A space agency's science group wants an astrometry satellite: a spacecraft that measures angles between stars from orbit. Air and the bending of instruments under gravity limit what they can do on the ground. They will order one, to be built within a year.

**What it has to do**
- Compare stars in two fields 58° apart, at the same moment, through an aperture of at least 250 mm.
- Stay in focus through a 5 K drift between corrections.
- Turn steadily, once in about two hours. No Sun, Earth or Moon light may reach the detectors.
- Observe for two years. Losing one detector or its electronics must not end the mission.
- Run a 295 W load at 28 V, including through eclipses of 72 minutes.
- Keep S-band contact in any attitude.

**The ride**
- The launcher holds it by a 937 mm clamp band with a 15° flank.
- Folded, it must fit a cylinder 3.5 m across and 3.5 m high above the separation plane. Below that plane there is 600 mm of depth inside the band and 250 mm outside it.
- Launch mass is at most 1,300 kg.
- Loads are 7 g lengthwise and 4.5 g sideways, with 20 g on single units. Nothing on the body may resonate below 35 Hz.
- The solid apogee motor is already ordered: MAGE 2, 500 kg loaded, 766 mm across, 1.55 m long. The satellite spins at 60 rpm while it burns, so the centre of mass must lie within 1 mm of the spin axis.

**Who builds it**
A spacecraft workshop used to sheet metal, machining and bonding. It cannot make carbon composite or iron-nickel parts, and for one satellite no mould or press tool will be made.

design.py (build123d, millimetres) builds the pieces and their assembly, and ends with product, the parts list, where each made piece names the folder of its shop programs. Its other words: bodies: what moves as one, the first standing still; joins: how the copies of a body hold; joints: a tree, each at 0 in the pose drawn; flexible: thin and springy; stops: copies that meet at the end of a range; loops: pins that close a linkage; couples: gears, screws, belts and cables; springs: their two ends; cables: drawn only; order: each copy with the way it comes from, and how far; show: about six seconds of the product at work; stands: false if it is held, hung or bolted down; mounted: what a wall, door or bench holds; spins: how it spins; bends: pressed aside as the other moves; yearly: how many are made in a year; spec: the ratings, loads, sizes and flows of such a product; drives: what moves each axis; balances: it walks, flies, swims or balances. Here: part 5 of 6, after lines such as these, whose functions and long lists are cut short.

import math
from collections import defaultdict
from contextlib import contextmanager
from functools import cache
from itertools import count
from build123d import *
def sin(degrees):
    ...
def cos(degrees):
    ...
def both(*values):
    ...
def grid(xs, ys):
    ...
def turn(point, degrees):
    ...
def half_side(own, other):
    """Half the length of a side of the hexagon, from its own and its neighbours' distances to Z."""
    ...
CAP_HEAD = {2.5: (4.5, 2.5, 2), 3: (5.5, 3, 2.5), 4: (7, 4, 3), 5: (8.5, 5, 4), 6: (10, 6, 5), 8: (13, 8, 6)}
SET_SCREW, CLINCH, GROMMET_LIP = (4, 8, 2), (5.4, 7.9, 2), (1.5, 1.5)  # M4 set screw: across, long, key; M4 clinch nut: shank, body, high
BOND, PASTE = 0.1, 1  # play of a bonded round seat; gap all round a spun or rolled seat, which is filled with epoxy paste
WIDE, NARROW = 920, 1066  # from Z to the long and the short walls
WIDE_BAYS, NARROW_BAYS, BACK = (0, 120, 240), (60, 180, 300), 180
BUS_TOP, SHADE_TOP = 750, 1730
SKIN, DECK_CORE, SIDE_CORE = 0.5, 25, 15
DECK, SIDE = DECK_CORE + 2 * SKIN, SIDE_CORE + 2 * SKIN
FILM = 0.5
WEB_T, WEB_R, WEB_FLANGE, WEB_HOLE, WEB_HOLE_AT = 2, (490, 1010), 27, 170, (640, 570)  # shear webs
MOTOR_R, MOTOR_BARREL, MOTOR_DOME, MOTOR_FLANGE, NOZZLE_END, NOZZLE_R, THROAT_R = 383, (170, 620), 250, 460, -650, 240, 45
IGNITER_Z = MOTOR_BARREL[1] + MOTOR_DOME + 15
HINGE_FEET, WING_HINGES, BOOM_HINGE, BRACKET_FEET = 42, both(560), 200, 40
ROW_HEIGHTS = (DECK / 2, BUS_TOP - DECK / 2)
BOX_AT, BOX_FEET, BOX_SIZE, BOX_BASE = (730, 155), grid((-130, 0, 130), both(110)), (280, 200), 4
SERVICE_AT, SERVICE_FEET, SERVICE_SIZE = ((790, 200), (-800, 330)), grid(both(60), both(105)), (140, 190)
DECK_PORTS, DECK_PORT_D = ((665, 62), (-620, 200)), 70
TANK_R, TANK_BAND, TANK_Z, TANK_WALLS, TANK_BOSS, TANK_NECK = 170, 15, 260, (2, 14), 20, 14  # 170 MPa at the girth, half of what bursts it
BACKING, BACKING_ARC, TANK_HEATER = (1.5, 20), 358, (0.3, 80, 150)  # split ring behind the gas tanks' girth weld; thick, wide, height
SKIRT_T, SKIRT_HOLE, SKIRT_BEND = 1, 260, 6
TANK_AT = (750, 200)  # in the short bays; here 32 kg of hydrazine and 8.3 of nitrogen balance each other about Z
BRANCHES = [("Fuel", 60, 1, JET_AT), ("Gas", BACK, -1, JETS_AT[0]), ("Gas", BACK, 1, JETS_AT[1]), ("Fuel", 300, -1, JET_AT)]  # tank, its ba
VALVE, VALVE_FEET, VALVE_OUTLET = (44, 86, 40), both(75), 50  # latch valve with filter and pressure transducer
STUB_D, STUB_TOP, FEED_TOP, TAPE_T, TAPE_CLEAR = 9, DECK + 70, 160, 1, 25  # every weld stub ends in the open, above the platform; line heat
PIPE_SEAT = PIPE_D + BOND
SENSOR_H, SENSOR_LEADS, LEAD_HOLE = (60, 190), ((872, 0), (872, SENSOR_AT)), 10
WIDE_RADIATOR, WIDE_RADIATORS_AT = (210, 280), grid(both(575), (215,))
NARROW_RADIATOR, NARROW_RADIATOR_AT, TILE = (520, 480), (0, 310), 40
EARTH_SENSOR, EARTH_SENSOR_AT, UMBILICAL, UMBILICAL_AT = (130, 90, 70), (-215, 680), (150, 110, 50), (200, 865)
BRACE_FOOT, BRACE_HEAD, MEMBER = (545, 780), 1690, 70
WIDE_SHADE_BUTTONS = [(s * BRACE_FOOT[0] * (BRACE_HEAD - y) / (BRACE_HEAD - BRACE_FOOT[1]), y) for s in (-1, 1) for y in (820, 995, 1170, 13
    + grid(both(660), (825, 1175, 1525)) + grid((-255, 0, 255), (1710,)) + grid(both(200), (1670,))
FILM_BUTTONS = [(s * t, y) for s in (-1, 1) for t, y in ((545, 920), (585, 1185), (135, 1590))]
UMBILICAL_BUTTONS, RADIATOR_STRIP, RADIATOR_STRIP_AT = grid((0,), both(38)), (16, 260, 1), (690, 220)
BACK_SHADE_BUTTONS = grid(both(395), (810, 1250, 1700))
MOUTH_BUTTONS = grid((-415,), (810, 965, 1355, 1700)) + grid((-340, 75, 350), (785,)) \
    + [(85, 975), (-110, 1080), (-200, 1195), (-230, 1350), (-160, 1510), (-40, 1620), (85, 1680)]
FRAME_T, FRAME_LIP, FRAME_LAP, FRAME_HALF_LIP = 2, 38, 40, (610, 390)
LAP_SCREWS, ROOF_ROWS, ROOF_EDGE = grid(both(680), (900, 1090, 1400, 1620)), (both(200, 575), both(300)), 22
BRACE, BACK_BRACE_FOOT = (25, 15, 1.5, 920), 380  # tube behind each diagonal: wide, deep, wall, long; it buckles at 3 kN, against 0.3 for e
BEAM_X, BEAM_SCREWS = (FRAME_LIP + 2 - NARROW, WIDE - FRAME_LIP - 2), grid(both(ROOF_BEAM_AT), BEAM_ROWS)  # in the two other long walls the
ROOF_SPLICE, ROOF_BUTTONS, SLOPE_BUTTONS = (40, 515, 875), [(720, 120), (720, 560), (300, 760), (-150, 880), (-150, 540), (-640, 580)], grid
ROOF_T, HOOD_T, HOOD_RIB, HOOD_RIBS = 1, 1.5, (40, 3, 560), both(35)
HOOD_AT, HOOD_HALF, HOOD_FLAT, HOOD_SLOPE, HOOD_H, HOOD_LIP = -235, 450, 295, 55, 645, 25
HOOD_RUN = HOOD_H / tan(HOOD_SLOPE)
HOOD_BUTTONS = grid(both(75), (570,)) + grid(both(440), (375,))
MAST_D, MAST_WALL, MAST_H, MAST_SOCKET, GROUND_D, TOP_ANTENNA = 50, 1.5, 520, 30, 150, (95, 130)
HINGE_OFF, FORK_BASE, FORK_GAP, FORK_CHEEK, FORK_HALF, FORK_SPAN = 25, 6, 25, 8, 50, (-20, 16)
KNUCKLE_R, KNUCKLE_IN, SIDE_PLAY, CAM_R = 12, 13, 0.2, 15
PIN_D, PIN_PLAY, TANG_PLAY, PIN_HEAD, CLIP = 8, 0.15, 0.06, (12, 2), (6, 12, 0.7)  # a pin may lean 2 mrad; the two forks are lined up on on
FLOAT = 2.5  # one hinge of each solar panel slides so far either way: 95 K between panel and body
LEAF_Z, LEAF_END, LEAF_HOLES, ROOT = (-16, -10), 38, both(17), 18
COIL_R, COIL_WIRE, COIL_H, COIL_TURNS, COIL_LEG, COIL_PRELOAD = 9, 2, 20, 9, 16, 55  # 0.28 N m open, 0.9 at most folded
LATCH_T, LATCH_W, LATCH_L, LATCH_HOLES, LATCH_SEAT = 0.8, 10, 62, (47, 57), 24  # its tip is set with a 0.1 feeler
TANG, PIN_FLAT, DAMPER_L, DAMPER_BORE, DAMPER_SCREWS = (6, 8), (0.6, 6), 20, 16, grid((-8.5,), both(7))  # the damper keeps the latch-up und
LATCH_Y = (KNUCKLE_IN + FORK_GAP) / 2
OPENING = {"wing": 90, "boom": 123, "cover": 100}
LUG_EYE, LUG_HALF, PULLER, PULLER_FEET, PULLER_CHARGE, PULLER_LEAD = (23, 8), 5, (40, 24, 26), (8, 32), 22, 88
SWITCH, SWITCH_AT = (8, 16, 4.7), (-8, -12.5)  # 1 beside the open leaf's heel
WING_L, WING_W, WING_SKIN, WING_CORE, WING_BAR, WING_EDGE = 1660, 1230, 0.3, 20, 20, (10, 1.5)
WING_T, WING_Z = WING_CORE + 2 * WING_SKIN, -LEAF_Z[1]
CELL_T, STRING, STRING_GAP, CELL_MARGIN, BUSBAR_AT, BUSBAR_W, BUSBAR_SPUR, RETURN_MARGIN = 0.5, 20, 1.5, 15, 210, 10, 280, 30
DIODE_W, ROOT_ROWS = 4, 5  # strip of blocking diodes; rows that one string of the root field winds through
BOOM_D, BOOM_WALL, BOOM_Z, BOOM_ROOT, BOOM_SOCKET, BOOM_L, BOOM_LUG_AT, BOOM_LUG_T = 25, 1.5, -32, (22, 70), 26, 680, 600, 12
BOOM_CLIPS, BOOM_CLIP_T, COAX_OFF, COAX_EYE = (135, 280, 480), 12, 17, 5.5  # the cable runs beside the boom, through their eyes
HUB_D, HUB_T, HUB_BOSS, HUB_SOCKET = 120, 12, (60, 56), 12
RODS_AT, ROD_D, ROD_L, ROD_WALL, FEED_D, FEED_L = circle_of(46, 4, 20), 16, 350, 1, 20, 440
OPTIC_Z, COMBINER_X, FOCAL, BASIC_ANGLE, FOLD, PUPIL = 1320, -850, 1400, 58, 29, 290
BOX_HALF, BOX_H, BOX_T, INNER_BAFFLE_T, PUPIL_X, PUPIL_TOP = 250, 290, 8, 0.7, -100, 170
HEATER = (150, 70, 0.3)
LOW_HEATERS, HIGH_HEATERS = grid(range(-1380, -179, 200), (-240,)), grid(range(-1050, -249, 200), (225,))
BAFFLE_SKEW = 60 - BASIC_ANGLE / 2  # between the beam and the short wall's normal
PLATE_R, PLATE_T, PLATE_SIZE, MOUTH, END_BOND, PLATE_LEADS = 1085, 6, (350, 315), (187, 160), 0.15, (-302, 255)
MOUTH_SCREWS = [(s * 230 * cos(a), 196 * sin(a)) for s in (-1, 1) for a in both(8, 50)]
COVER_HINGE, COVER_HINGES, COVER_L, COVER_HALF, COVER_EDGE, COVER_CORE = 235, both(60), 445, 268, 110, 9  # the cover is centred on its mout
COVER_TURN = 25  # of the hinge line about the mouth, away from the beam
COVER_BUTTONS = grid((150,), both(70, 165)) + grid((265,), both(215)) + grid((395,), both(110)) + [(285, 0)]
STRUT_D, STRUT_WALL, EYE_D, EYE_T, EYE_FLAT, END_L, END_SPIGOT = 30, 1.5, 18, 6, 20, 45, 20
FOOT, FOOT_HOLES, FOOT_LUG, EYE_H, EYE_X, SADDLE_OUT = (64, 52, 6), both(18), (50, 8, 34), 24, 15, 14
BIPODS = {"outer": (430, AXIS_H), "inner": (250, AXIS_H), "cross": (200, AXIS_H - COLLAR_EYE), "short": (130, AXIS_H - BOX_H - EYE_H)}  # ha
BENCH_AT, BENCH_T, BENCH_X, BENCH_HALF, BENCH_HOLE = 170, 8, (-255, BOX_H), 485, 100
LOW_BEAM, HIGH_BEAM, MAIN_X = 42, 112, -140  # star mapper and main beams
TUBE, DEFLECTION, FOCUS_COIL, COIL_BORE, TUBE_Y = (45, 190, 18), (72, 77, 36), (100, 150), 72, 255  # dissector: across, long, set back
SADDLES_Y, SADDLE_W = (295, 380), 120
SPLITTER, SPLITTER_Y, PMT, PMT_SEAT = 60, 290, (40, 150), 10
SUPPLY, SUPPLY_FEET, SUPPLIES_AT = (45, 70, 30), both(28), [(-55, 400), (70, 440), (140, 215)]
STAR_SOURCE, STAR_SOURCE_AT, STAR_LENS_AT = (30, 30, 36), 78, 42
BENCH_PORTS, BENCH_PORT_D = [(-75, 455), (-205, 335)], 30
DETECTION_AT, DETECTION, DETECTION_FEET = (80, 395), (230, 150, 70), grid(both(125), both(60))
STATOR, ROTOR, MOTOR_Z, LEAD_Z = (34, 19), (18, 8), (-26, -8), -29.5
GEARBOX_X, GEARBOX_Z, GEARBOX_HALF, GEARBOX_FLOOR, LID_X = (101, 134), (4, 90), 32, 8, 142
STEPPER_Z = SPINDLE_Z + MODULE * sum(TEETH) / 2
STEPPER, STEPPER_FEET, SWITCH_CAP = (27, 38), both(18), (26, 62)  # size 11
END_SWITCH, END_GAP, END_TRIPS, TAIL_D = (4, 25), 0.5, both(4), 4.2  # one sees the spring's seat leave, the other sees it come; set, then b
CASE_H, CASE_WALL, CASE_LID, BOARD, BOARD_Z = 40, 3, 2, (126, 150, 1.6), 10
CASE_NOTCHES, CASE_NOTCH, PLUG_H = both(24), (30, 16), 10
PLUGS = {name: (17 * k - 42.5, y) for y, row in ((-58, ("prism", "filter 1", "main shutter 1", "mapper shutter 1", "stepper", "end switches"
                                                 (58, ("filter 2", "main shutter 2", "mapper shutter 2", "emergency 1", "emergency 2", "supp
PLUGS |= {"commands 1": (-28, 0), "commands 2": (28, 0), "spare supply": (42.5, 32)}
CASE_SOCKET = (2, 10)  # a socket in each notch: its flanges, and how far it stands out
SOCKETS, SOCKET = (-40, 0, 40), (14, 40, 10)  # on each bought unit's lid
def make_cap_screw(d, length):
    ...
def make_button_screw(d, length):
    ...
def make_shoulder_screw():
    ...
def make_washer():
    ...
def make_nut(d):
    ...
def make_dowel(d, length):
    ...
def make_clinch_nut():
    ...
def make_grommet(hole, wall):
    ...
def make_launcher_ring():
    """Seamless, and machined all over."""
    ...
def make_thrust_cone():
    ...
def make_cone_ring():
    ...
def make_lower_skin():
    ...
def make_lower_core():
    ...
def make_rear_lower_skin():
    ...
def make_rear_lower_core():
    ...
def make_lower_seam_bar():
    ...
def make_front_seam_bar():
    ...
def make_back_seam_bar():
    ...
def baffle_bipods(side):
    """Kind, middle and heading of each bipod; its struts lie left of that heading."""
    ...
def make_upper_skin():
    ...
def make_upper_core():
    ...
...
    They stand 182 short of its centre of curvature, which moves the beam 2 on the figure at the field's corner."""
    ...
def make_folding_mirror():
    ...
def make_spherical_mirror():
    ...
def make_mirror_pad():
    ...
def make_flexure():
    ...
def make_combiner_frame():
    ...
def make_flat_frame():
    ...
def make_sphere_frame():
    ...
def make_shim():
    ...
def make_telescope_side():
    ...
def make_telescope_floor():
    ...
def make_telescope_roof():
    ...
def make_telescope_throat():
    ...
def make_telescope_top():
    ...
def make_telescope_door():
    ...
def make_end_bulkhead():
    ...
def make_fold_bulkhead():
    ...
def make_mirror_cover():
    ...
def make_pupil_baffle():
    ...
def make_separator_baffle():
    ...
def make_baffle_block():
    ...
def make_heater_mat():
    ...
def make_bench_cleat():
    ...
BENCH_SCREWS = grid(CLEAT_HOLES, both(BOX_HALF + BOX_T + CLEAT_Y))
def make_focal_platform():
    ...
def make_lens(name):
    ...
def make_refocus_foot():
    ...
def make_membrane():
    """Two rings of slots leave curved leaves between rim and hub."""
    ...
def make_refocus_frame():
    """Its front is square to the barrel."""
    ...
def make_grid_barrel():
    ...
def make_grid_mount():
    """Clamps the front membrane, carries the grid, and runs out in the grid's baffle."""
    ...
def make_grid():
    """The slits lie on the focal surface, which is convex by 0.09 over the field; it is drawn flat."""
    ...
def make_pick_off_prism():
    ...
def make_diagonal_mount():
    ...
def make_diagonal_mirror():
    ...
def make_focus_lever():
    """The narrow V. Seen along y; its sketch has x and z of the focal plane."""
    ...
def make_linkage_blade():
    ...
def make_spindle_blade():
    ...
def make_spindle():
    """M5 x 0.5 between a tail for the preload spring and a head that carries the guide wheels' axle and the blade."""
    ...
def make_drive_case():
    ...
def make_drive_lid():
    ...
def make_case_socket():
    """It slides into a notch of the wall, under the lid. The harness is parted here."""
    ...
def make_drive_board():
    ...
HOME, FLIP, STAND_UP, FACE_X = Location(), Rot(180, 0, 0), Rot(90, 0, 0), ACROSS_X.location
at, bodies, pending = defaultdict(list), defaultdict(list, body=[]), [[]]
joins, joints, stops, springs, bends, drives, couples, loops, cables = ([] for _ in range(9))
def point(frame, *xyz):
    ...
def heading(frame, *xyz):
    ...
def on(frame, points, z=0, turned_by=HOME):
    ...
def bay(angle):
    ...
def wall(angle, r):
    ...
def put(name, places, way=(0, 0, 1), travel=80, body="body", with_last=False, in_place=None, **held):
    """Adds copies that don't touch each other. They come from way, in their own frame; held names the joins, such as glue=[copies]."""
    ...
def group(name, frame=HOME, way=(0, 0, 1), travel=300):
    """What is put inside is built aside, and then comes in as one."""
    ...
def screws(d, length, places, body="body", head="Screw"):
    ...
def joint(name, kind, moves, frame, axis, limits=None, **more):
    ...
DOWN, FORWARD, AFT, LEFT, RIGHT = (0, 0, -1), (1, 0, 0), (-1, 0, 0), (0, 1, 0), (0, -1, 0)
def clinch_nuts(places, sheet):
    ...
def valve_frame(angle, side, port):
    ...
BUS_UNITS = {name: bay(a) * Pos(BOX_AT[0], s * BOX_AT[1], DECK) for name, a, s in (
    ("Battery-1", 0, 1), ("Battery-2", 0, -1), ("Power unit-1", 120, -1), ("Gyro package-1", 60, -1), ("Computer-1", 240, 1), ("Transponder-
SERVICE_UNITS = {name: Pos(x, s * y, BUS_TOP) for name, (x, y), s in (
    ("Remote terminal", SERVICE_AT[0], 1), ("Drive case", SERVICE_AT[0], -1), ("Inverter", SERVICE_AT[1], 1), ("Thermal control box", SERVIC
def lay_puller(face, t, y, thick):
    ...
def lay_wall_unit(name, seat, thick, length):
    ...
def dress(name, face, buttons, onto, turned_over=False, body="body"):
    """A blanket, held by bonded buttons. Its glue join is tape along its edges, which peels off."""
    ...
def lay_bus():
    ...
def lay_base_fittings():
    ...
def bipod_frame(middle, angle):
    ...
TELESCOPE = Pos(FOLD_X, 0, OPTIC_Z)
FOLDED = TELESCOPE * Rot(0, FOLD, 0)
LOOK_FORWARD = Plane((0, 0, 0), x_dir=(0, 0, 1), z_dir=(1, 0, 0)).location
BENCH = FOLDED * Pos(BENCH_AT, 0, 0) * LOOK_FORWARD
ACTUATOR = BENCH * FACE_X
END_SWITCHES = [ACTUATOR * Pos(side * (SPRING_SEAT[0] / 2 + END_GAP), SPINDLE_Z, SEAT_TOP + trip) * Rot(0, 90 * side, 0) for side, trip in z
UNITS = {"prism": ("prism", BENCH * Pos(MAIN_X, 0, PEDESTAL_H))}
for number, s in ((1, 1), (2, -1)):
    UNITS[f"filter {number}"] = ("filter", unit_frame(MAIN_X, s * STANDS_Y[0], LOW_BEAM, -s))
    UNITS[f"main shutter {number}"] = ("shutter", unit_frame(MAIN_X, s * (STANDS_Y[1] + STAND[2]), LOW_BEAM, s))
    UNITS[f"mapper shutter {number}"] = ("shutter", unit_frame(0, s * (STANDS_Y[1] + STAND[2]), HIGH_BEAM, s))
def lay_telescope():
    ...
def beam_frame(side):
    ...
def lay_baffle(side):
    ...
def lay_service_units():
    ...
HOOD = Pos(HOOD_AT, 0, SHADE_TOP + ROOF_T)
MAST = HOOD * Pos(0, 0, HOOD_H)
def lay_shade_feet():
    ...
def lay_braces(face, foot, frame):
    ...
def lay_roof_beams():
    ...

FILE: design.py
def lay_shade():
    frames = {}
    for angle, name, side in zip(NARROW_BAYS, ("Left", "Back", "Right"), (-1, 0, 1)):
        face = wall(angle, NARROW - FRAME_T)
        with group(f"shade wall {angle}", face, (side * sin(BAFFLE_SKEW), 0, cos(BAFFLE_SKEW))):
            frames[angle] = put(f"{name} shade frame", face)
            clinch_nuts(on(bay(angle), ROOF_SCREWS[angle], SHADE_TOP - FRAME_T, FLIP), frames[angle])
            clinch_nuts([wall(angle - math.copysign(60, t), WIDE - 2 * FRAME_T) * Pos(t, y) * FLIP for t, y in LAP_SCREWS], frames[angle])
            put("Grommet", on(face, [(side * t, y) for t, y in MOUTH_LEADS if side]), travel=10)
            if angle == BACK:
                lay_braces(wall(angle, NARROW), BACK_BRACE_FOOT, frames[angle])
        screws(4, 8, on(face, foot_row(1), FRAME_T), head="Button screw")
    beams = lay_roof_beams()
    dress("Back shade blanket", wall(BACK, NARROW), BACK_SHADE_BUTTONS, frames[BACK])
    for angle, side in ((NARROW_BAYS[0], -1), (NARROW_BAYS[2], 1)):
        face = wall(angle, NARROW)
        dress("Mouth blanket", face, MOUTH_BUTTONS, frames[angle], side < 0)
        pending[-1][-3]["from"] = heading(beam_frame(-side), 0, 0, 1)  # over the baffle
        seat = face * Pos(side * UMBILICAL_AT[0], UMBILICAL_AT[1])
        socket = lay_wall_unit("Umbilical socket", seat, FRAME_T, 10)
        dress("Umbilical flap", seat * Pos(0, 0, UMBILICAL[2]), UMBILICAL_BUTTONS, socket)
    for angle in WIDE_BAYS:
        face = wall(angle, WIDE)
        with group(f"shade wall {angle}", face):
            frames[angle] = put("Wide shade frame", face * Pos(0, 0, -FRAME_T))
            clinch_nuts(on(bay(angle), ROOF_SCREWS[angle], SHADE_TOP - FRAME_T, FLIP), frames[angle])
            put("Grommet", on(face, PULLER_LEADS, -FRAME_T), travel=10)
            lay_braces(face, BRACE_FOOT[0], frames[angle])
            dress("Wide shade blanket", face, WIDE_SHADE_BUTTONS, frames[angle])
            put("Button", on(face, FILM_BUTTONS, FILM), glue=f"Wide shade blanket-{angle // 120 + 1}")
            for t in WING_HINGES:
                lay_puller(face, t, HOLD_DOWN_Z, FRAME_T)
        screws(4, 8, on(face, LAP_SCREWS + foot_row(0)), head="Button screw")
    screws(5, 12, on(wall(0, WIDE), BEAM_SCREWS), head="Button screw")
    splice = put("Roof splice", Pos(0, 0, SHADE_TOP - ROOF_T))
    roofs = [put("Roof half", Pos(0, 0, SHADE_TOP + k * ROOF_T) * turned_by, (0, 0, 1 - 2 * k), 700, glue=[splice, beams[1 - k]]) for k, turned_by in enumerate((HOME, FLIP))]
    screws(4, 8, [place for angle, row in ROOF_SCREWS.items() for place in on(bay(angle), row, SHADE_TOP + ROOF_T)], head="Button screw")
    for k, roof in enumerate(roofs):
        dress("Roof blanket", Pos(0, 0, SHADE_TOP + ROOF_T) * bay(-90), [turn(p, 90) for p in ROOF_BUTTONS], roof, k == 1)
    sides = []
    for roof, angle in zip(roofs, (180, 0)):
        face = HOOD * Rot(0, 0, angle) * Pos(0, -HOOD_HALF, 0) * STAND_UP
        with group(f"hood side {angle}"):
            sides.append(put("Hood side", face * Pos(0, 0, -HOOD_T), glue=roof))
            dress("Hood blanket", face, HOOD_BUTTONS, sides[-1])
    with group("hood", travel=700):
        hood = put("Hood skin", MAST * Pos(0, 0, -HOOD_T), glue=sides + roofs)
        put("Hood rib", [MAST * Pos(0, y, -HOOD_T) * side for y, side in zip(HOOD_RIBS, (FLIP, Rot(0, 180, 0)))], glue=hood)
    dress("Hood top blanket", MAST, SLOPE_BUTTONS, hood)
    for angle in (0, BACK):
        dress("Hood slope blanket", HOOD * bay(angle) * Pos(HOOD_FLAT + HOOD_RUN / 2, 0, HOOD_H / 2) * Rot(0, HOOD_SLOPE, 0), SLOPE_BUTTONS, hood)
    with group("top antenna"):
        mast = put("Mast", MAST * Pos(0, 0, 4))
        put("Mast flange", MAST, DOWN, glue=[mast, hood])
        ground = put("Mast flange", MAST * Pos(0, 0, MAST_H + 8) * FLIP, DOWN, glue=mast)
        put("Top antenna", MAST * Pos(0, 0, MAST_H + 8), glue=ground)


# ---- What unfolds
def lay_fork(hinge, screw_length, switch=True):
    """The fixed half of a spring hinge."""
    face = hinge * FACE_X
    with group(f"fork {len(at['Hinge fork']) + 1}", face):
        fork = put("Hinge fork", hinge)
        latch = put("Latch leaf", face * Pos(LATCH_Y, 0, -KNUCKLE_R - LATCH_T))
        screws(3, 8, on(face, [(LATCH_Y, -z) for z in LATCH_HOLES], -KNUCKLE_R), head="Button screw")
        if switch:
            put("Proximity switch", face * Pos(*SWITCH_AT, FORK_FLOOR), glue=fork)
    screws(5, screw_length, on(face, grid(both(HINGE_FEET), (ROW_HEIGHTS[0] - WING_Z,)), FORK_FLOOR))
    return fork, latch


def swung(hinge, kind):
    return hinge * Rot(0, OPENING[kind] - 90, 0)


def lay_springs(hinges, kind, body):
    for k, hinge in enumerate(hinges):
        leaf = swung(hinge, kind)
        with group(f"spring {k + 1} of {body}", leaf, travel=60):
            put("Floating arbor" if kind == "wing" and k else "Spring arbor", hinge * STAND_UP)
            spring = put(f"{kind.capitalize()} spring", hinge * STAND_UP)
        springs.append({"copy": spring, "from": ["body", point(hinge, -COIL_R, COIL_H / 2, COIL_LEG)], "to": [body, point(leaf, COIL_LEG, -COIL_H / 2, -COIL_R)]})


def lay_pins(name, kind, hinges, forks, leaves):
    for hinge, side, (fork, latch), leaf in zip(hinges, (-1, 1), forks, leaves):
        head = hinge * Rot(-90 * side, 0, 0) * Pos(0, 0, FORK_GAP + FORK_CHEEK)
        shank = swung(hinge, kind) * Plane((0, side * (FORK_GAP + FORK_CHEEK), 0), x_dir=(0, 0, 1), z_dir=(0, side, 0)).location
        floats = leaf.startswith("Floating")
        put("Floating pin" if floats else "Hinge pin", shank, body=name)
        put("E-clip", head * Pos(0, 0, -PIN_GRIP - (FLOAT + SIDE_PLAY) * floats - CLIP[2] - 0.05) * Rot(0, 0, 90 * side), AFT, 20, name)
        put("Set screw", swung(hinge, kind) * Pos(0, -LATCH_Y, SHANK_FLAT + SET_SCREW[1]), travel=12, body=name)
        put("Damper", head, travel=15)
        put("Damper rotor", shank, body=name, with_last=True)
        screws(3, 25, on(head, DAMPER_SCREWS, DAMPER_L))
        bends.append([latch, leaf])
    # The range is the whole travel. In flight it is run once, toward 0, and the latches then keep it there
    stops.append({"joint": name, "at": 0, "between": [leaves[0], forks[0][0]]})
    joint(name, "hinge", name, hinges[0], RIGHT, [0, OPENING[kind]])


def lay_leaf(kind, frame, body, length):
    leaf = put(f"{kind.capitalize()} leaf", frame, DOWN, body=body)
    screws(5, length, on(frame, grid((ROOT + WING_BAR / 2,), LEAF_HOLES), LEAF_Z[0], FLIP), body)
    return leaf


def lay_lug(frame, body, length):
    put("Hold-down lug", frame, DOWN, body=body)
    screws(5, length, on(frame, grid((0,), LEAF_HOLES), LEAF_Z[0], FLIP), body)


def wing_hinges(angle):
    return [bay(angle) * Pos(WIDE + HINGE_OFF, t, WING_Z) for t in WING_HINGES]


def lay_wing(name, angle):
    hinges, root = wing_hinges(angle), bay(angle) * Pos(WIDE + HINGE_OFF + ROOT, 0, 0)
    forks = [lay_fork(hinge, 35, switch) for hinge, switch in zip(hinges, (True, False))]
    with group(name, root, FORWARD):
        front = put("Wing skin", root, body=name)
        core = put("Wing core", root * Pos(0, 0, WING_SKIN), body=name, glue=front)
        frame = put("Wing end bar", on(root, grid((WING_BAR / 2, WING_L - WING_BAR / 2), (0,)), WING_T / 2), body=name, glue=front)
        frame += put("Wing edge", on(root, grid((WING_L / 2,), both((WING_W - WING_EDGE[0]) / 2)), WING_T / 2), body=name, glue=front)
        put("Wing skin", root * Pos(0, 0, WING_T - WING_SKIN), body=name, glue=[core, *frame])
        put("Root cells", root * Pos(sum(ROOT_CELLS) / 2, 0, 0) * FLIP * bay(90), body=name, glue=front)
        put("Main cells", root * Pos(sum(MAIN_CELLS) / 2, 0, 0) * FLIP * bay(90), body=name, glue=front)
        put("Busbar", root * Pos(BUSBAR_AT, 0, 0) * FLIP, body=name, glue=front)
        put("Diode strip", on(root, grid([BUSBAR_AT + x for x in both((BUSBAR_W + DIODE_W) / 2)], both((CELLS_W - DIODE_L) / 2)), 0, FLIP), body=name, glue=front)
        put("Return bar", on(root, grid(RETURNS_AT, (0,)), 0, FLIP), body=name, glue=front)
        leaves = [lay_leaf(kind, hinge, name, 20) for kind, hinge in zip(("wing", "floating"), hinges)]
        for hinge in hinges:
            lay_lug(hinge * Pos(ROOT + WING_L - WING_BAR / 2, 0, 0), name, 20)
        lay_springs(hinges, "wing", name)
    lay_pins(name, "wing", hinges, forks, leaves)


BOOM_PIVOT = bay(BACK) * Pos(NARROW + HINGE_OFF, BOOM_HINGE, WING_Z)
BOOM = swung(BOOM_PIVOT, "boom")
HUB = BOOM * Pos(BOOM_L, 0, BOOM_Z) * Rot(0, -BOOM_TILT, 0) * FLIP * Pos(-HUB_SEAT.origin)


def lay_boom(name="boom"):
    forks = [lay_fork(BOOM_PIVOT, 35)]
    with group(name, BOOM_PIVOT, FORWARD):
        root = put("Boom root", BOOM, body=name)
        leaves = [put("Boom leaf", BOOM, body=name)]
        screws(5, 16, on(BOOM, grid((ROOT + WING_BAR / 2,), LEAF_HOLES), LEAF_Z[1]), name)
        shank = put("Boom tube", BOOM * Pos(BOOM_START, 0, BOOM_Z) * FACE_X, body=name, glue=root)
        for x in BOOM_CLIPS:
            put("Boom clip", BOOM * Pos(x - BOOM_CLIP_T / 2, 0, BOOM_Z) * LOOK_FORWARD * bay(180), travel=BOOM_L, body=name, glue=shank)
        put("Boom lug", BOOM * Pos(BOOM_LUG_AT - BOOM_LUG_T / 2, 0, BOOM_Z) * LOOK_FORWARD, travel=150, body=name, glue=shank)
        hub = put("Antenna hub", HUB, tuple(-HUB_SEAT.z_dir), body=name, glue=shank)
        for foot in on(HUB, RODS_AT, -HUB_T):
            rod = put("Antenna rod", foot, body=name, glue=hub)
            put("Rod cap", [foot * FLIP, foot * Pos(0, 0, ROD_L + HUB_T)], travel=10, body=name, glue=rod)
        feed = put("Antenna feed", HUB * Pos(0, 0, -HUB_SOCKET), travel=400, body=name, glue=hub)
        put("Feed cap", HUB * Pos(0, 0, FEED_L), body=name, glue=feed)
        lay_springs([BOOM_PIVOT], "boom", name)
    lay_pins(name, "boom", [BOOM_PIVOT], forks, leaves)


def mouth(angle, side):
    return wall(angle, PLATE_R + PLATE_T) * Pos(side * MOUTH_AT, OPTIC_Z, 0)


def cover_face(angle, side):
    return mouth(angle, side) * bay(-side * COVER_TURN)


def cover_pivot(angle, side):
    return cover_face(angle, side) * Pos(0, -COVER_HINGE, HINGE_OFF) * FACE_X.inverse()


def cover_puller(angle, side):
    return cover_face(angle, side) * Pos(0, COVER_PULLER_Y) * bay(90 + 90 * side)


def lay_cover(name, angle, side):
    """The front plate comes off with its eight screws, and the pin puller is then changed from behind."""
    face, pivot = mouth(angle, side), cover_pivot(angle, side)
    hinges, cover = [pivot * Pos(0, t, 0) for t in COVER_HINGES], swung(pivot, "cover")
    with group(f"front plate of {name}", face):
        plate = put("Front plate", face * (Pos(0, 0, -PLATE_T) if side > 0 else Rot(0, 180, 0)))
        put("Plate hoop", face, glue=plate)
        lay_puller(cover_puller(angle, side), 0, 0, PLATE_T)
    screws(4, 12, on(face, MOUTH_SCREWS), head="Button screw")
    forks = [lay_fork(hinge, 12) for hinge in hinges]
    with group(name, pivot, FORWARD):
        outer = put("Cover skin", cover * Pos(0, 0, LEAF_Z[1]), body=name)
        core = put("Cover core", cover * Pos(0, 0, LEAF_Z[1] + SKIN), body=name, glue=outer)
        inner = put("Cover skin", cover * Pos(0, 0, -SKIN), body=name, glue=core)
        put("Short insert", on(cover, COVER_SCREWS, LEAF_Z[1]), body=name, glue=core)
        put("Cover hoop", cover * Pos(COVER_HINGE, 0, 0), body=name, glue=inner)
        dress("Cover blanket", cover * Pos(0, 0, LEAF_Z[1]) * FLIP, COVER_BUTTONS, outer, body=name)
        leaves = [lay_leaf("cover", swung(hinge, "cover"), name, 14) for hinge in hinges]
        lay_lug(cover * Pos(COVER_L - WING_BAR / 2, 0, 0), name, 14)
        lay_springs(hinges, "cover", name)
    lay_pins(name, "cover", hinges, forks, leaves)


WINGS = {f"panel {k + 1}": angle for k, angle in enumerate(WIDE_BAYS)}
COVERS = {"cover 1": (NARROW_BAYS[0], -1), "cover 2": (NARROW_BAYS[2], 1)}

lay_bus()
lay_shade_feet()
lay_service_units()
lay_telescope()
for side in (1, -1):
    lay_baffle(side)
lay_shade()
for name, place in COVERS.items():
    lay_cover(name, *place)
for name, angle in WINGS.items():
    lay_wing(name, angle)
lay_boom()
lay_base_fittings()


# Main bus, 28 V, 14 A: three solar panels (380 W) and two 10 Ah batteries feed the power unit, which regulates bus and charge, and whose fused outputs feed
#   the computer (1.6 A), transponder (1.1 A), gyros (1.8 A), inverter (two feeds of 1.1 A in one cable), heater controller (1.8 A), remote terminal (0.2 A, and a spare feed in the same cable) and drive board (3 A).
# Each panel's 72 strings, all of 70 cells, run from a return bar (minus) through their blocking diodes to the busbar (plus): 31 V, 4.1 A.
# Pyrotechnic rail, 28 V, 5 A pulses: power unit, armed at the umbilical sockets; one shielded pair to each of the nine pin pullers and to the apogee motor's igniter.
# Payload rail, 2 x 30 W: each of the inverter's two converters to its own detection box, and from there to its coils, star source and three high-voltage modules.
# Drive board: two feeds, and one command plug for each detection chain. Each of the seven torque motors (0.3 A), and the stepper (0.15 A), has its own fuse,
#   ceramic capacitors and bridge (limited to 0.64 A), so that a short costs one mechanism only. Hall sensors and end switches
#   come back on the same board and go on to the remote terminal. An emergency line from either detection box overrides the commands and shuts the shutters.
# Hydrazine heaters, 28 V, 2 x 1 A at most: power unit to each latch valve, and on to the tank's band and the two line tapes; thermostats keep them between 10 and 20 C.
# Earth: braid across one hinge of each panel, boom and cover, and to baffles and focal platform; two metal buttons on each blanket; a bridge of silver-filled epoxy over each bonded metal joint.
# Computer: valves and heaters of the two thruster modules, the two jet clusters, the four latch valves and their transducers; Sun and Earth sensors, gyros and the switches of the panel and boom hinges.
# Remote terminal: switches of the cover hinges. Heater controller: one lead to each of the 24 mats. Transponder: one coaxial cable to each antenna.
POWER_D, SIGNAL_D, LEAD_D, COAX_D = 5, 3, 2, 5
BUS_LANE, DECK_LANE, BENCH_LANE = WEB_HOLE_AT, 910, (-216, 10)
LIDS = {name: frame * Pos(0, 0, BUS_BOX_H[name[:-2]] + SOCKET[2]) for name, frame in BUS_UNITS.items()}
LIDS |= {name: frame * Pos(0, 0, SERVICE_BOX_H + SOCKET[2]) for name, frame in SERVICE_UNITS.items()}
LIDS |= {s: BENCH * Pos(DETECTION_AT[0], s * DETECTION_AT[1], -BENCH_T) * FLIP * Pos(0, 0, DETECTION[2] + SOCKET[2]) for s in (-1, 1)}
POWER, COMPUTER, RADIO, TERMINAL = "Power unit-1", "Computer-1", "Transponder-1", "Remote terminal"
taken = defaultdict(count)


def run(frame, *points):
    return [(frame * Pos(*p)).position for p in points]


def side_by_side(where, columns, pitch):
    """The next free place in a bundle."""
    row, column = divmod(next(taken[where]) % columns**2, columns)
    return (column - (columns - 1) / 2) * pitch, (row - (columns - 1) / 2) * pitch


def cable(d, corners, finish="white plastic", moving=("body", 0)):
    """Straight runs with rounded corners. moving: the body on which the first corners ride, and how many do."""
    through = []
    for k, corner in enumerate(corners):
        legs = {j: corners[j] - corners[j - 1] for j in (k, k + 1) if 0 < j < len(corners)}
        back = min(5 * d, *(leg.length * (0.9 if j in (1, len(corners) - 1) else 0.48) for j, leg in legs.items())) * (len(legs) - 1)
        for leg, way in zip(legs.values(), (-1, 1)):
            through.append([moving[0] if k < moving[1] else "body", point(HOME, *(corner + leg.normalized() * back * way)), heading(HOME, *leg)])
    cables.append({"d": d, "finish": finish, "through": through})


def plug(unit, lead=50):
    """From a unit's next free contact out of its socket."""
    n = next(taken[unit])
    x, y = SOCKETS[n % 3] + 7 * (n // 3 % 2 - 0.5), 8 * (n // 6 - 2)
    return run(LIDS[unit], (x, y, 0), (x, y, lead))


def to_unit(corners, unit):
    """On from the last corner, round the cone through the holes of the shear webs, and down to a unit in the bus."""
    end = plug(unit, 120)
    start, goal = (round(math.degrees(math.atan2(p.Y, p.X)) / 60) for p in (corners[-1], end[0]))
    steps = (goal - start + 3) % 6 - 3
    way, (dr, dz) = math.copysign(1, steps), side_by_side("webs", 8, 10)
    for k in range(abs(steps)):
        corners = corners + run(bay(60 * (start + way * (k + 0.5))), *((BUS_LANE[0] + dr, way * t, BUS_LANE[1] + dz) for t in both(60)))
    return corners + end[::-1]


def down_port(port, side):
    dx, dy = side_by_side((port, side), 4, 10)
    x, y = DECK_PORTS[port][0] + dx, side * DECK_PORTS[port][1] + dy
    return run(HOME, (x, y, DECK_LANE), (x, y, BUS_LANE[1]))


def in_at_corner(angle, side):
    """Through the gap between two side panels, and up."""
    frame = bay(angle) * Pos(WIDE, side * half_side(WIDE, NARROW), HARNESS_Z + (0, -7, 7)[next(taken["corner", angle, side])]) * bay(30 * side)
    return run(frame, (35, 0, 0), (-70, 0, 0), (-70, 0, BUS_LANE[1] - HARNESS_Z))


def switch_lead(hinge, *more):
    x, y = SWITCH_AT
    return run(hinge * FACE_X, (x, y - SWITCH[1] / 2, FORK_FLOOR + 2.5), *((x + dx, y + dy, FORK_FLOOR + 2.5) for dx, dy in more))


def puller_lead(face, t, y, *more):
    high = HINGE_OFF - LUG_EYE[1]
    return run(face * Pos(t, y), (LUG_HALF + 1 + PULLER[0] + PULLER_CHARGE, 0, high), (PULLER_LEAD, 0, high), *((dx, dy, high) for dx, dy in more))


def wire_branch(kind, angle, side, port):
    lead = [(-17, 0, -110), (-40, 0, -110), (-40, 0, -70), (-12, 0, -35)] if kind == "Fuel" else [(-12, 0, -FILM)]
    cable(SIGNAL_D, to_unit(run(bay(angle) * Pos(*port), *lead, (-12, 0, 55), (30, 22, 80), (30, 22, BUS_LANE[1])), COMPUTER))
    seat, top, line = valve_frame(angle, side, port), DECK + VALVE[2], bay(angle) * Pos(TANK_AT[0], side * TANK_AT[1])
    cable(SIGNAL_D, to_unit(run(seat, (-40, 0, top + 20), (-40, 0, BUS_LANE[1])), COMPUTER))
    if kind == "Fuel":
        tape, skirt, span = PIPE_SEAT / 2 + TAPE_T, TANK_R + PASTE + SKIRT_T + TANK_HEATER[0], TANK_ROUTE[-1][0]
        cable(SIGNAL_D, to_unit(run(seat, (25, 0, top), (25, 0, BUS_LANE[1])), POWER), "red plastic")
        for x, heater in ((12, run(line, (span + 16, 0, 125), (span + tape, 0, 125))), (38, run(seat, (VALVE_OUTLET, 16, 125), (VALVE_OUTLET, tape, 125))),
                          (-12, run(line, (skirt + 18, 0, TANK_HEATER[2] + 20), (skirt, 0, TANK_HEATER[2] + 20)))):
            cable(LEAD_D, run(seat, (x, 14, top), (x, 14, 105)) + heater, "red plastic")

def wire_bus():
    for unit, other, d in (("Battery-1", POWER, POWER_D), ("Battery-2", POWER, POWER_D), (COMPUTER, POWER, POWER_D), (RADIO, POWER, POWER_D), ("Gyro package-1", POWER, POWER_D),
                           ("Gyro package-1", COMPUTER, SIGNAL_D), (RADIO, COMPUTER, SIGNAL_D)):
        cable(d, to_unit(plug(unit, 200), other))
    for unit, other, port, side in (("Inverter", POWER, 1, 1), ("Thermal control box", POWER, 1, -1), (TERMINAL, POWER, 0, 1), (TERMINAL, COMPUTER, 0, 1)):
        cable(POWER_D, to_unit(plug(unit, 90) + down_port(port, side), other))
    cable(SIGNAL_D, to_unit(run(HOME, (THROAT_R, 0, IGNITER_Z), (3 * THROAT_R, 0, IGNITER_Z)) + down_port(0, 1), POWER), "black plastic")
    for branch in BRANCHES:
        wire_branch(*branch)
    for angle, (r, t) in zip(WIDE_BAYS[::2], SENSOR_LEADS):
        cable(SIGNAL_D, to_unit(run(bay(angle), (r, t, -FILM), (r, t, BUS_LANE[1])), COMPUTER))
    for angle, side in COVERS.values():
        t, y = side * EARTH_SENSOR_AT[0], EARTH_SENSOR_AT[1]
        cable(SIGNAL_D, to_unit(run(wall(angle, NARROW), (t, y, 0), (t, y, -100)), COMPUTER))
        t, y = side * UMBILICAL_AT[0], UMBILICAL_AT[1]
        cable(POWER_D, to_unit(run(wall(angle, NARROW), (t, y, 0), (t, y, -60)) + run(HOME, (700, -side * 420, DECK_LANE)) + down_port(0, -side), POWER))


def earth_strap(hinge, kind, body):
    """Braid from a screw of the leaf round the fork's free cheek to a screw of the fork."""
    y, out = LEAF_HOLES[1], 1 if kind == "boom" else -1
    head = LEAF_Z[out > 0] + out * CAP_HEAD[5][1]
    on_leaf = run(swung(hinge, kind), (ROOT + WING_BAR / 2, y, head), (ROOT + WING_BAR / 2, y, head + 8 * out), (ROOT, HINGE_FEET + 4, head + 8 * out))
    z = ROW_HEIGHTS[0] - WING_Z
    cable(LEAD_D, on_leaf + run(hinge, (0, HINGE_FEET + 8, -18), (-3, HINGE_FEET, z), (FORK_FLOOR + CAP_HEAD[5][1], HINGE_FEET, z)), "tin", (body, len(on_leaf)))


def wire_earth():
    """From each baffle's collar, and from the focal platform, to a screw on the upper platform."""
    for side in (1, -1):
        kind, middle, angle = baffle_bipods(side)[2]
        (spread, high), y = BIPODS[kind], FOOT_LUG[1] / 2 + EYE_T + CAP_HEAD[6][1]
        cable(LEAD_D, run(bipod_frame(middle, angle), (EYE_X, y, high), (EYE_X, y + 16, high), (spread, y + 16, 60), (spread, FOOT_HOLES[1], 35), (spread, FOOT_HOLES[1], FOOT[2] + CAP_HEAD[5][1])), "tin")
    (x, y), (u, v) = BENCH_SCREWS[0], SERVICE_FEET[1]
    cable(LEAD_D, run(BENCH, (x, y, CAP_HEAD[5][1]), (x, y, 16), (BENCH_LANE[0], 10 - BENCH_PORTS[1][1], 16), (BENCH_PORTS[1][0], -BENCH_PORTS[1][1] - 11, 16), (BENCH_PORTS[1][0], -BENCH_PORTS[1][1] - 11, -50))
          + run(HOME, (535, BENCH_PORTS[1][1] + 11, DECK_LANE - 20)) + run(SERVICE_UNITS[TERMINAL], (u, v + 30, 90), (u, v, 40), (u, v, BOX_BASE + CAP_HEAD[5][1])), "tin")


def wire_wing(name, angle):
    face, root, edge = wall(angle, WIDE), bay(angle) * Pos(WIDE + HINGE_OFF, 0, 0), CELLS_W / 2 + 7
    under = -CELL_T - POWER_D / 2
    on_panel = run(root, (ROOT + BUSBAR_AT, edge - 12, under), (ROOT + BUSBAR_AT - 30, edge, under), (ROOT + 20, edge, under), (ROOT, edge + 30, under))
    cable(POWER_D, to_unit(on_panel + run(root, (0, edge + 70, WING_Z)) + in_at_corner(angle, 1), POWER), "#c8702a plastic", (name, len(on_panel)))
    (near, far), under = (ROOT + x for x in RETURNS_AT), -CELL_T - SIGNAL_D / 2
    link = run(root, (far, 12 - edge, under), (far - 30, -edge, under), (near + 30, -edge, under), (near, 12 - edge, under))
    cable(SIGNAL_D, link, "#c8702a plastic", (name, len(link)))
    on_panel = run(root, (near, edge - 17, under), (ROOT + 14, edge - 7, under), (ROOT - 8, edge + 26, under))
    cable(SIGNAL_D, to_unit(on_panel + run(root, (-4, edge + 76, WING_Z)) + in_at_corner(angle, 1), POWER), "#c8702a plastic", (name, len(on_panel)))
    cable(LEAD_D, to_unit(switch_lead(wing_hinges(angle)[0], (0, -62), (-110, -62)) + in_at_corner(angle, -1), COMPUTER), "black plastic")
    earth_strap(wing_hinges(angle)[0], "wing", name)
    for t in WING_HINGES:
        lead = puller_lead(face, t, HOLD_DOWN_Z) + run(face, (t + PULLER_LEAD, HOLD_DOWN_Z, -24), (t + PULLER_LEAD, HOLD_DOWN_Z - 60, -24),
                                                   *((math.copysign(WING_HINGES[1] + 40, t), z, -24) for z in (HOLD_DOWN_Z - 180, DECK_LANE)))
        towards = math.copysign(1, lead[-1].Y)
        if lead[-1].X < -300 or angle == 0:
            way = down_port(angle > 0, towards)
        else:
            way = run(HOME, (-620, towards * 520, DECK_LANE)) + down_port(1, towards)
        cable(SIGNAL_D, to_unit(lead + way, POWER), "black plastic")


def wire_boom():
    face, (t, y) = wall(BACK, NARROW), EARTH_SENSOR_AT
    tip = run(HUB, (0, 0, FEED_L), (0, 0, FEED_L + 30), (-80, 0, FEED_L + 10), (-120, 0, 200), (-110, -30, 20))
    along = run(BOOM, (BOOM_CLIPS[-1] + 35, COAX_OFF, BOOM_Z), (BOOM_CLIPS[0] - 35, COAX_OFF, BOOM_Z), (60, 45, BOOM_Z), (15, 70, -15))
    cable(COAX_D, to_unit(tip + along + run(BOOM_PIVOT, (0, 120, 0), (15, 200, 40)) + in_at_corner(WIDE_BAYS[2], -1), RADIO), "#d89a8a plastic", ("boom", len(tip + along)))
    cable(LEAD_D, to_unit(switch_lead(BOOM_PIVOT, (0, -62), (220, -62)) + in_at_corner(WIDE_BAYS[2], -1), COMPUTER), "black plastic")
    earth_strap(BOOM_PIVOT, "boom", "boom")
    lead = puller_lead(face, *BOOM_PULLER_AT, (PULLER_LEAD, y - BOOM_PULLER_AT[1])) + run(face, (-t, y, HINGE_OFF - LUG_EYE[1]), (-t, y, -100))
    cable(SIGNAL_D, to_unit(lead, POWER), "black plastic")
    mast = run(MAST, (0, 0, MAST_H + 8), (0, 0, -60)) + run(HOME, (HOOD_AT - 200, -380, 2250), (-900, -380, SHADE_TOP - 30), (-900, -380, DECK_LANE + 40))
    cable(COAX_D, to_unit(mast + down_port(1, -1), RADIO), "#d89a8a plastic")


def wire_cover(name, angle, side):
    face, inside, (low, high) = cover_face(angle, side), mouth(angle, side), PLATE_LEADS
    inboard, lift = run(HOME, (700, -side * 420, DECK_LANE)), HINGE_OFF - LUG_EYE[1]
    for t in COVER_HINGES:
        x = math.copysign(1.5, t)
        lead = switch_lead(cover_pivot(angle, side) * Pos(0, t, 0), (0, -60)) + run(face, (x + t / 3, low - 20, 30), (x, low, 30), (x, low, -60))
        cable(LEAD_D, lead + run(inside, (x + side * 60, DECK_LANE - OPTIC_Z, -70)) + inboard + plug(TERMINAL, 100)[::-1], "black plastic")
    earth_strap(cover_pivot(angle, side) * Pos(0, COVER_HINGES[0], 0), "cover", name)
    lead = puller_lead(cover_puller(angle, side), 0, 0) + run(face, (-side * PULLER_LEAD, high, lift), (0, high, lift), (0, high, -55))
    lead += run(inside, (0, 270, -55), (-side * 420, high, -55), (-side * 420, 0, -35), (-side * 420, DECK_LANE - OPTIC_Z, -35))
    cable(SIGNAL_D, to_unit(lead + inboard + down_port(0, -side), POWER), "black plastic")


def to_board(name):
    """Down to a socket of the drive case. A short lead goes on from its back to a plug on the board."""
    (x, y), case = PLUGS[name], SERVICE_UNITS["Drive case"]
    wall_at, z = math.copysign(SERVICE_SIZE[1] / 2, y), CASE_H - CASE_NOTCH[1] / 2 + (-3 if abs(y) > 50 else 4)
    way, notch = math.copysign(1, y), math.copysign(CASE_NOTCHES[1], x) + (x - math.copysign(25.5, x)) / 2
    if not next(taken["plug", name]):
        back = wall_at - way * (CASE_WALL + CASE_SOCKET[0])
        cable(LEAD_D, run(case, (notch, back, z), (notch, back - 10 * way, z), (x, y, z), (x, y, BOARD_Z + BOARD[2] + PLUG_H)))
    return run(case, (notch, 1.5 * wall_at, DECK_LANE - BUS_TOP), (notch, 1.5 * wall_at, z), (notch, wall_at + way * CASE_SOCKET[1], z))


def off_bench(y, s):
    """Along the platform's lower edge from y, and out through its port."""
    (dx, dy), (x, port), (lane, z) = side_by_side(("bench", s), 3, 6), BENCH_PORTS[1], BENCH_LANE
    corners = run(BENCH, (lane + dx, y, z + 6 + dy), (lane + dx, s * (port - 35), z + 6 + dy), (x + dx, s * port + dy, z + 6 + dy), (x + dx, s * port + dy, -50))
    return corners + run(HOME, (535 + dx, -s * port + dy, DECK_LANE))


def wire_mechanisms():
    low = BENCH_LANE[1]
    for name, (kind, frame) in UNITS.items():
        lead = run(frame, (0, STATOR[0] / 2 - 3, MOTOR_Z[0]), (0, STATOR[0] / 2 - 3, LEAD_Z), (0, 48, LEAD_Z))
        x, y, _ = (BENCH.inverse() * Pos(lead[-1])).position
        cable(SIGNAL_D, lead[1:] + run(BENCH, (x, y, low)) + off_bench(y, math.copysign(1, y)) + to_board(name))
    tail = [("end switches", run(frame, (0, 0, END_SWITCH[1]), (0, 0, END_SWITCH[1] + 22))) for frame in END_SWITCHES]
    for name, lead in [("stepper", run(ACTUATOR * Pos(0, STEPPER_Z, LID_X + STEPPER[1]), (0, 0, 0), (0, 0, 28))), *tail]:
        x, y, _ = (BENCH.inverse() * Pos(lead[-1])).position
        cable(SIGNAL_D, lead + run(BENCH, (x, y, low), (x, 160, low)) + off_bench(160, 1) + to_board(name))
    for commands, supply in (("commands 1", "supply"), ("commands 2", "spare supply")):
        cable(4, plug(TERMINAL, 90) + to_board(commands))
        cable(SIGNAL_D, to_unit(to_board(supply)[::-1] + down_port(0, -1), POWER))


def wire_chain(number, s):
    frame, (px, py), top = BENCH * Pos(0, 0, 0), BENCH_PORTS[0], SUPPLY[2]

    def path(*points):
        return run(frame, *((x, s * y, z) for x, y, z in points))

    (ax, ay), (bx, by), (cx, cy), over = *SUPPLIES_AT, 85
    coil = (MAIN_X + FOCUS_COIL[0] / 2, sum(SADDLES_Y) / 2, HIGH_BEAM)
    for lead in (path((ax, ay + 20, top), (ax, ay + 20, over)), path((bx, by + 15, top), (bx, by + 15, over)), path((cx, cy + 15, top), (cx, cy + 15, over), (60, 400, over)),
                 path((0, STAR_SOURCE_AT, -BENCH_T), (0, STAR_SOURCE_AT, 18), (75, STAR_SOURCE_AT, 18), (90, 110, over), (60, 390, over)), path(coil, (px + 10, *coil[1:]))):
        dx, dy = side_by_side(("detectors", s), 3, 6)
        cable(SIGNAL_D, lead + path((px + dx, py + dy, over), (px + dx, py + dy, -130)) + plug(s)[::-1])
    tail, base = TUBE_Y + TUBE[2] + TUBE[1] - 15, SPLITTER / 2 - PMT_SEAT + PMT[1]
    for lead in (path((MAIN_X + TUBE[0] / 2, tail, HIGH_BEAM), (ax, tail, HIGH_BEAM), (ax, ay - 15, HIGH_BEAM - 20), (ax, ay - 15, top)),
                 path((PMT[0] / 2, SPLITTER_Y + base - 10, LOW_BEAM), (40, SPLITTER_Y + base - 10, LOW_BEAM), (bx, by - 15, LOW_BEAM + 20), (bx, by - 15, top)),
                 path((base, SPLITTER_Y, LOW_BEAM), (base + 20, SPLITTER_Y, LOW_BEAM), (base + 20, cy - 15, LOW_BEAM + 15), (cx, cy - 15, LOW_BEAM + 15), (cx, cy - 15, top))):
        cable(SIGNAL_D, lead, "red plastic")
    for end, d in ((to_board(f"emergency {number}"), LEAD_D), (plug(TERMINAL, 100)[::-1], SIGNAL_D), (run(HOME, (330, -s * 380, DECK_LANE), (200, -s * 150, DECK_LANE), (-600, 330, DECK_LANE)) + plug("Inverter", 90)[::-1], POWER_D)):
        cable(d, plug(s) + run(HOME, (520, -s * 310, 1220), (520, -s * 310, DECK_LANE)) + end)


def wire_heaters(s):
    for frame, row in ((TELESCOPE, LOW_HEATERS), (FOLDED, HIGH_HEATERS)):
        for x, z in row:
            dy, dz = side_by_side(("heaters", s), 4, 2.5)
            y, edge = s * (BOX_HALF + BOX_T + 7 + dy), z - HEATER[1] / 2
            lead = run(frame, (x, s * (BOX_HALF + BOX_T + 1.3), edge + 10), (x, s * (BOX_HALF + BOX_T + 1.3), edge - 10), (x, y, edge - 40 + dz))
            if frame is FOLDED:
                lead += run(frame, (-200, y, edge - 40 + dz))
                lead += run(HOME, (lead[-1].X, y, OPTIC_Z - 315 + dz))
            cable(LEAD_D, lead + run(HOME, (-720, y, OPTIC_Z - 315 + dz), (-720, -290, DECK_LANE + dz)) + plug("Thermal control box", 70)[::-1])


wire_bus()
for name, angle in WINGS.items():
    wire_wing(name, angle)
wire_boom()
for name, place in COVERS.items():
    wire_cover(name, *place)
wire_earth()
wire_mechanisms()
for number, s in ((1, 1), (2, -1)):
    wire_chain(number, s)
    wire_heaters(s)


if __name__ == "__main__":
    assembly = Compound(children=[
        *[place * make_launcher_ring() for place in at["Launcher ring"]],  # Launcher ring
        *[place * make_thrust_cone() for place in at["Thrust cone"]],  # Thrust cone
        *[place * make_cone_ring() for place in at["Cone ring"]],  # Cone ring
        *[place * make_lower_skin() for place in at["Lower skin"]],  # Lower skin
        *[place * make_lower_core() for place in at["Lower core"]],  # Lower core
        *[place * make_rear_lower_skin() for place in at["Rear lower skin"]],  # Rear lower skin
        *[place * make_rear_lower_core() for place in at["Rear lower core"]],  # Rear lower core
        *[place * make_long_edge_bar() for place in at["Long edge bar"]],  # Long edge bar
        *[place * make_short_edge_bar() for place in at["Short edge bar"]],  # Short edge bar
        *[place * make_lower_seam_bar() for place in at["Lower seam bar"]],  # Lower seam bar
        *[place * make_front_seam_bar() for place in at["Front seam bar"]],  # Front seam bar
        *[place * make_back_seam_bar() for place in at["Back seam bar"]],  # Back seam bar
        *[place * make_ring_ferrule() for place in at["Ring ferrule"]],  # Ring ferrule
        *[place * make_jet_port_liner() for place in at["Jet port liner"]],  # Jet port liner
        *[place * make_insert() for place in at["Insert"]],  # Insert
        *[place * make_potting() for place in at["Potting"]],  # Potting
        *[place * make_hard_point() for place in at["Hard point"]],  # Hard point
        *[place * make_cap_screw(6, 40) for place in at["Screw M6x40"]],  # Screw M6x40
        *[place * make_base_blanket_front() for place in at["Base blanket front"]],  # Base blanket front
        *[place * make_button() for place in at["Button"]],  # Button
        *[place * make_button() for place in at["Earth button"]],  # Earth button
        *[place * make_separation_pad() for place in at["Separation pad"]],  # Separation pad
        *[place * make_base_blanket_left() for place in at["Base blanket left"]],  # Base blanket left
        *[place * make_base_blanket_right() for place in at["Base blanket right"]],  # Base blanket right
        *[place * make_shear_web() for place in at["Shear web"]],  # Shear web
        *[place * make_left_shear_web() for place in at["Left shear web"]],  # Left shear web
        *[place * make_grommet(WEB_HOLE, WEB_T) for place in at["Edge grommet"]],  # Edge grommet
        *[place * make_thruster_bracket() for place in at["Thruster bracket"]],  # Thruster bracket
        *[place * make_clinch_nut() for place in at["Clinch nut"]],  # Clinch nut
        *[place * make_cap_screw(5, 16) for place in at["Screw M5x16"]],  # Screw M5x16
        *[place * make_thruster() for place in at["Thruster"]],  # Thruster
        *[place * make_cap_screw(4, 10) for place in at["Screw M4x10"]],  # Screw M4x10
        *[place * make_tank_skirt() for place in at["Tank skirt"]],  # Tank skirt
        *[place * make_tank_bond() for place in at["Tank bond"]],  # Tank bond
        *[place * make_tank_heater() for place in at["Tank heater"]],  # Tank heater
        *[place * make_fuel_tank_half() for place in at["Fuel tank half"]],  # Fuel tank half
        *[place * make_tank_boss() for place in at["Tank boss"]],  # Tank boss
        *[place * make_pick_up_pipe() for place in at["Pick-up pipe"]],  # Pick-up pipe
        *[place * make_fill_valve() for place in at["Fill valve"]],  # Fill valve
        *[place * make_latch_valve() for place in at["Fuel latch valve"]],  # Fuel latch valve
        *[place * make_fuel_pipe() for place in at["Fuel pipe"]],  # Fuel pipe
        *[place * make_fuel_pipe_heater() for place in at["Fuel pipe heater"]],  # Fuel pipe heater
        *[place * make_feed_pipe_heater() for place in at["Feed pipe heater"]],  # Feed pipe heater
        *[place * make_long_feed_pipe_heater() for place in at["Long feed pipe heater"]],  # Long feed pipe heater
        *[place * make_gas_jets() for place in at["Gas jets"]],  # Gas jets
        *[place * make_latch_valve() for place in at["Gas latch valve"]],  # Gas latch valve
        *[place * make_gas_tank_half() for place in at["Gas tank half"]],  # Gas tank half
        *[place * make_backing_ring() for place in at["Backing ring"]],  # Backing ring
        *[place * make_gas_pipe() for place in at["Gas pipe"]],  # Gas pipe
        *[place * make_long_feed_pipe() for place in at["Long feed pipe"]],  # Long feed pipe
        *[place * make_feed_pipe() for place in at["Feed pipe"]],  # Feed pipe
        *[place * make_bus_unit("Battery") for place in at["Battery"]],  # Battery
        *[place * make_bus_unit("Power unit") for place in at["Power unit"]],  # Power unit
        *[place * make_bus_unit("Gyro package") for place in at["Gyro package"]],  # Gyro package
        *[place * make_bus_unit("Computer") for place in at["Computer"]],  # Computer
        *[place * make_bus_unit("Transponder") for place in at["Transponder"]],  # Transponder
        *[place * make_upper_skin() for place in at["Upper skin"]],  # Upper skin
        *[place * make_upper_core() for place in at["Upper core"]],  # Upper core
        *[place * make_port_liner() for place in at["Port liner"]],  # Port liner
        *[place * make_wide_side_skin() for place in at["Wide side skin"]],  # Wide side skin
        *[place * make_wide_side_core() for place in at["Wide side core"]],  # Wide side core
        *[place * make_side_ferrule() for place in at["Side ferrule"]],  # Side ferrule
        *[place * make_button_screw(5, 25) for place in at["Button screw M5x25"]],  # Button screw M5x25
        *[place * make_button_screw(4, 20) for place in at["Button screw M4x20"]],  # Button screw M4x20
        *[place * make_radiator(WIDE_RADIATOR) for place in at["Small radiator"]],  # Small radiator
        *[place * make_wide_blanket() for place in at["Wide blanket"]],  # Wide blanket
        *[place * make_radiator_strip() for place in at["Radiator strip"]],  # Radiator strip
        *[place * make_narrow_side_skin() for place in at["Narrow side skin"]],  # Narrow side skin
        *[place * make_narrow_side_core() for place in at["Narrow side core"]],  # Narrow side core
        *[place * make_earth_sensor() for place in at["Earth sensor"]],  # Earth sensor
        *[place * make_cap_screw(5, 25) for place in at["Screw M5x25"]],  # Screw M5x25
        *[place * make_radiator(NARROW_RADIATOR) for place in at["Large radiator"]],  # Large radiator
        *[place * make_narrow_blanket() for place in at["Narrow blanket"]],  # Narrow blanket
        *[place * make_bay_blanket() for place in at["Bay blanket"]],  # Bay blanket
        *[place * make_pin_puller() for place in at["Pin puller"]],  # Pin puller
        *[place * make_cap_screw(4, 22) for place in at["Screw M4x22"]],  # Screw M4x22
        *[place * make_back_blanket() for place in at["Back blanket"]],  # Back blanket
        *[place * make_long_shade_foot() for place in at["Long shade foot"]],  # Long shade foot
        *[place * make_short_shade_foot() for place in at["Short shade foot"]],  # Short shade foot
        *[place * make_service_unit() for place in at["Remote terminal"]],  # Remote terminal
        *[place * make_drive_case() for place in at["Drive case"]],  # Drive case
        *[place * make_service_unit() for place in at["Inverter"]],  # Inverter
        *[place * make_service_unit() for place in at["Thermal control box"]],  # Thermal control box
        *[place * make_drive_board() for place in at["Drive board"]],  # Drive board
        *[place * make_cap_screw(3, 8) for place in at["Screw M3x8"]],  # Screw M3x8
        *[place * make_drive_lid() for place in at["Drive lid"]],  # Drive lid
        *[place * make_case_socket() for place in at["Case socket"]],  # Case socket
        *[place * make_strut_foot() for place in at["Strut foot"]],  # Strut foot
        *[place * make_telescope_foot() for place in at["Telescope foot"]],  # Telescope foot
        *[place * make_shoulder_screw() for place in at["Shoulder screw"]],  # Shoulder screw
        *[place * make_washer() for place in at["Washer M5"]],  # Washer M5
        *[place * make_short_strut() for place in at["Short strut"]],  # Short strut
        *[place * make_strut_end() for place in at["Strut end"]],  # Strut end
        *[place * make_cap_screw(6, 14) for place in at["Screw M6x14"]],  # Screw M6x14
        *[place * make_telescope_floor() for place in at["Telescope floor"]],  # Telescope floor
        *[place * make_cap_screw(5, 20) for place in at["Screw M5x20"]],  # Screw M5x20
        *[place * make_nut(5) for place in at["Nut M5"]],  # Nut M5
        *[place * make_telescope_side() for place in at["Telescope side"]],  # Telescope side
        *[place * make_pupil_baffle() for place in at["Pupil baffle"]],  # Pupil baffle
        *[place * make_separator_baffle() for place in at["Separator baffle"]],  # Separator baffle
        *[place * make_baffle_block() for place in at["Baffle block"]],  # Baffle block
        *[place * make_end_bulkhead() for place in at["End bulkhead"]],  # End bulkhead
        *[place * make_short_insert() for place in at["Short insert"]],  # Short insert
        *[place * make_fold_bulkhead() for place in at["Fold bulkhead"]],  # Fold bulkhead
        *[place * make_telescope_roof() for place in at["Telescope roof"]],  # Telescope roof
        *[place * make_telescope_throat() for place in at["Telescope throat"]],  # Telescope throat
        *[place * make_shim() for place in at["Shim"]],  # Shim
        *[place * make_beam_combiner() for place in at["Beam combiner"]],  # Beam combiner
        *[place * make_mirror_pad() for place in at["Mirror pad"]],  # Mirror pad
        *[place * make_dowel(3, 14) for place in at["Dowel 3x14"]],  # Dowel 3x14
        *[place * make_flexure() for place in at["Flexure"]],  # Flexure
        *[place * make_cap_screw(4, 12) for place in at["Screw M4x12"]],  # Screw M4x12
        *[place * make_combiner_frame() for place in at["Combiner frame"]],  # Combiner frame
        *[place * make_dowel(4, 24) for place in at["Dowel 4x24"]],  # Dowel 4x24
        *[place * make_folding_mirror() for place in at["Folding mirror"]],  # Folding mirror
        *[place * make_flat_frame() for place in at["Flat frame"]],  # Flat frame
        *[place * make_spherical_mirror() for place in at["Spherical mirror"]],  # Spherical mirror
        *[place * make_sphere_frame() for place in at["Sphere frame"]],  # Sphere frame
        *[place * make_telescope_top() for place in at["Telescope top"]],  # Telescope top
        *[place * make_telescope_door() for place in at["Telescope door"]],  # Telescope door
        *[place * make_cap_screw(5, 12) for place in at["Screw M5x12"]],  # Screw M5x12
        *[place * make_mirror_cover() for place in at["Mirror cover"]],  # Mirror cover
        *[place * make_heater_mat() for place in at["Heater mat"]],  # Heater mat
        *[place * make_bench_cleat() for place in at["Bench cleat"]],  # Bench cleat
        *[place * make_dowel(4, 12) for place in at["Dowel 4x12"]],  # Dowel 4x12
        *[place * make_focal_platform() for place in at["Focal platform"]],  # Focal platform
        *[place * make_refocus_foot() for place in at["Refocus foot"]],  # Refocus foot
        *[place * make_refocus_frame() for place in at["Refocus frame"]],  # Refocus frame
        *[place * make_lens("Collimator") for place in at["Collimator"]],  # Collimator
        *[place * make_grid_barrel() for place in at["Grid barrel"]],  # Grid barrel
        *[place * make_focus_lever() for place in at["Focus lever"]],  # Focus lever
        *[place * make_linkage_blade() for place in at["Linkage blade"]],  # Linkage blade
        *[place * make_spindle_blade() for place in at["Spindle blade"]],  # Spindle blade
        *[place * make_button_screw(3, 5) for place in at["Button screw M3x5"]],  # Button screw M3x5
        *[place * make_membrane() for place in at["Membrane"]],  # Membrane
        *[place * make_grid_mount() for place in at["Grid mount"]],  # Grid mount
        *[place * make_grid() for place in at["Grid"]],  # Grid
        *[place * make_pick_off_prism() for place in at["Pick-off prism"]],  # Pick-off prism
        *[place * make_cap_screw(3, 12) for place in at["Screw M3x12"]],  # Screw M3x12
        *[place * make_cap_screw(4, 8) for place in at["Screw M4x8"]],  # Screw M4x8
        *[place * make_diagonal_mount() for place in at["Diagonal mount"]],  # Diagonal mount
        *[place * make_diagonal_mirror() for place in at["Diagonal mirror"]],  # Diagonal mirror
        *[place * make_cap_screw(3, 10) for place in at["Screw M3x10"]],  # Screw M3x10
        *[place * make_spindle() for place in at["Spindle"]],  # Spindle
        *[place * make_cap_screw(2.5, 5) for place in at["Screw M2.5x5"]],  # Screw M2.5x5
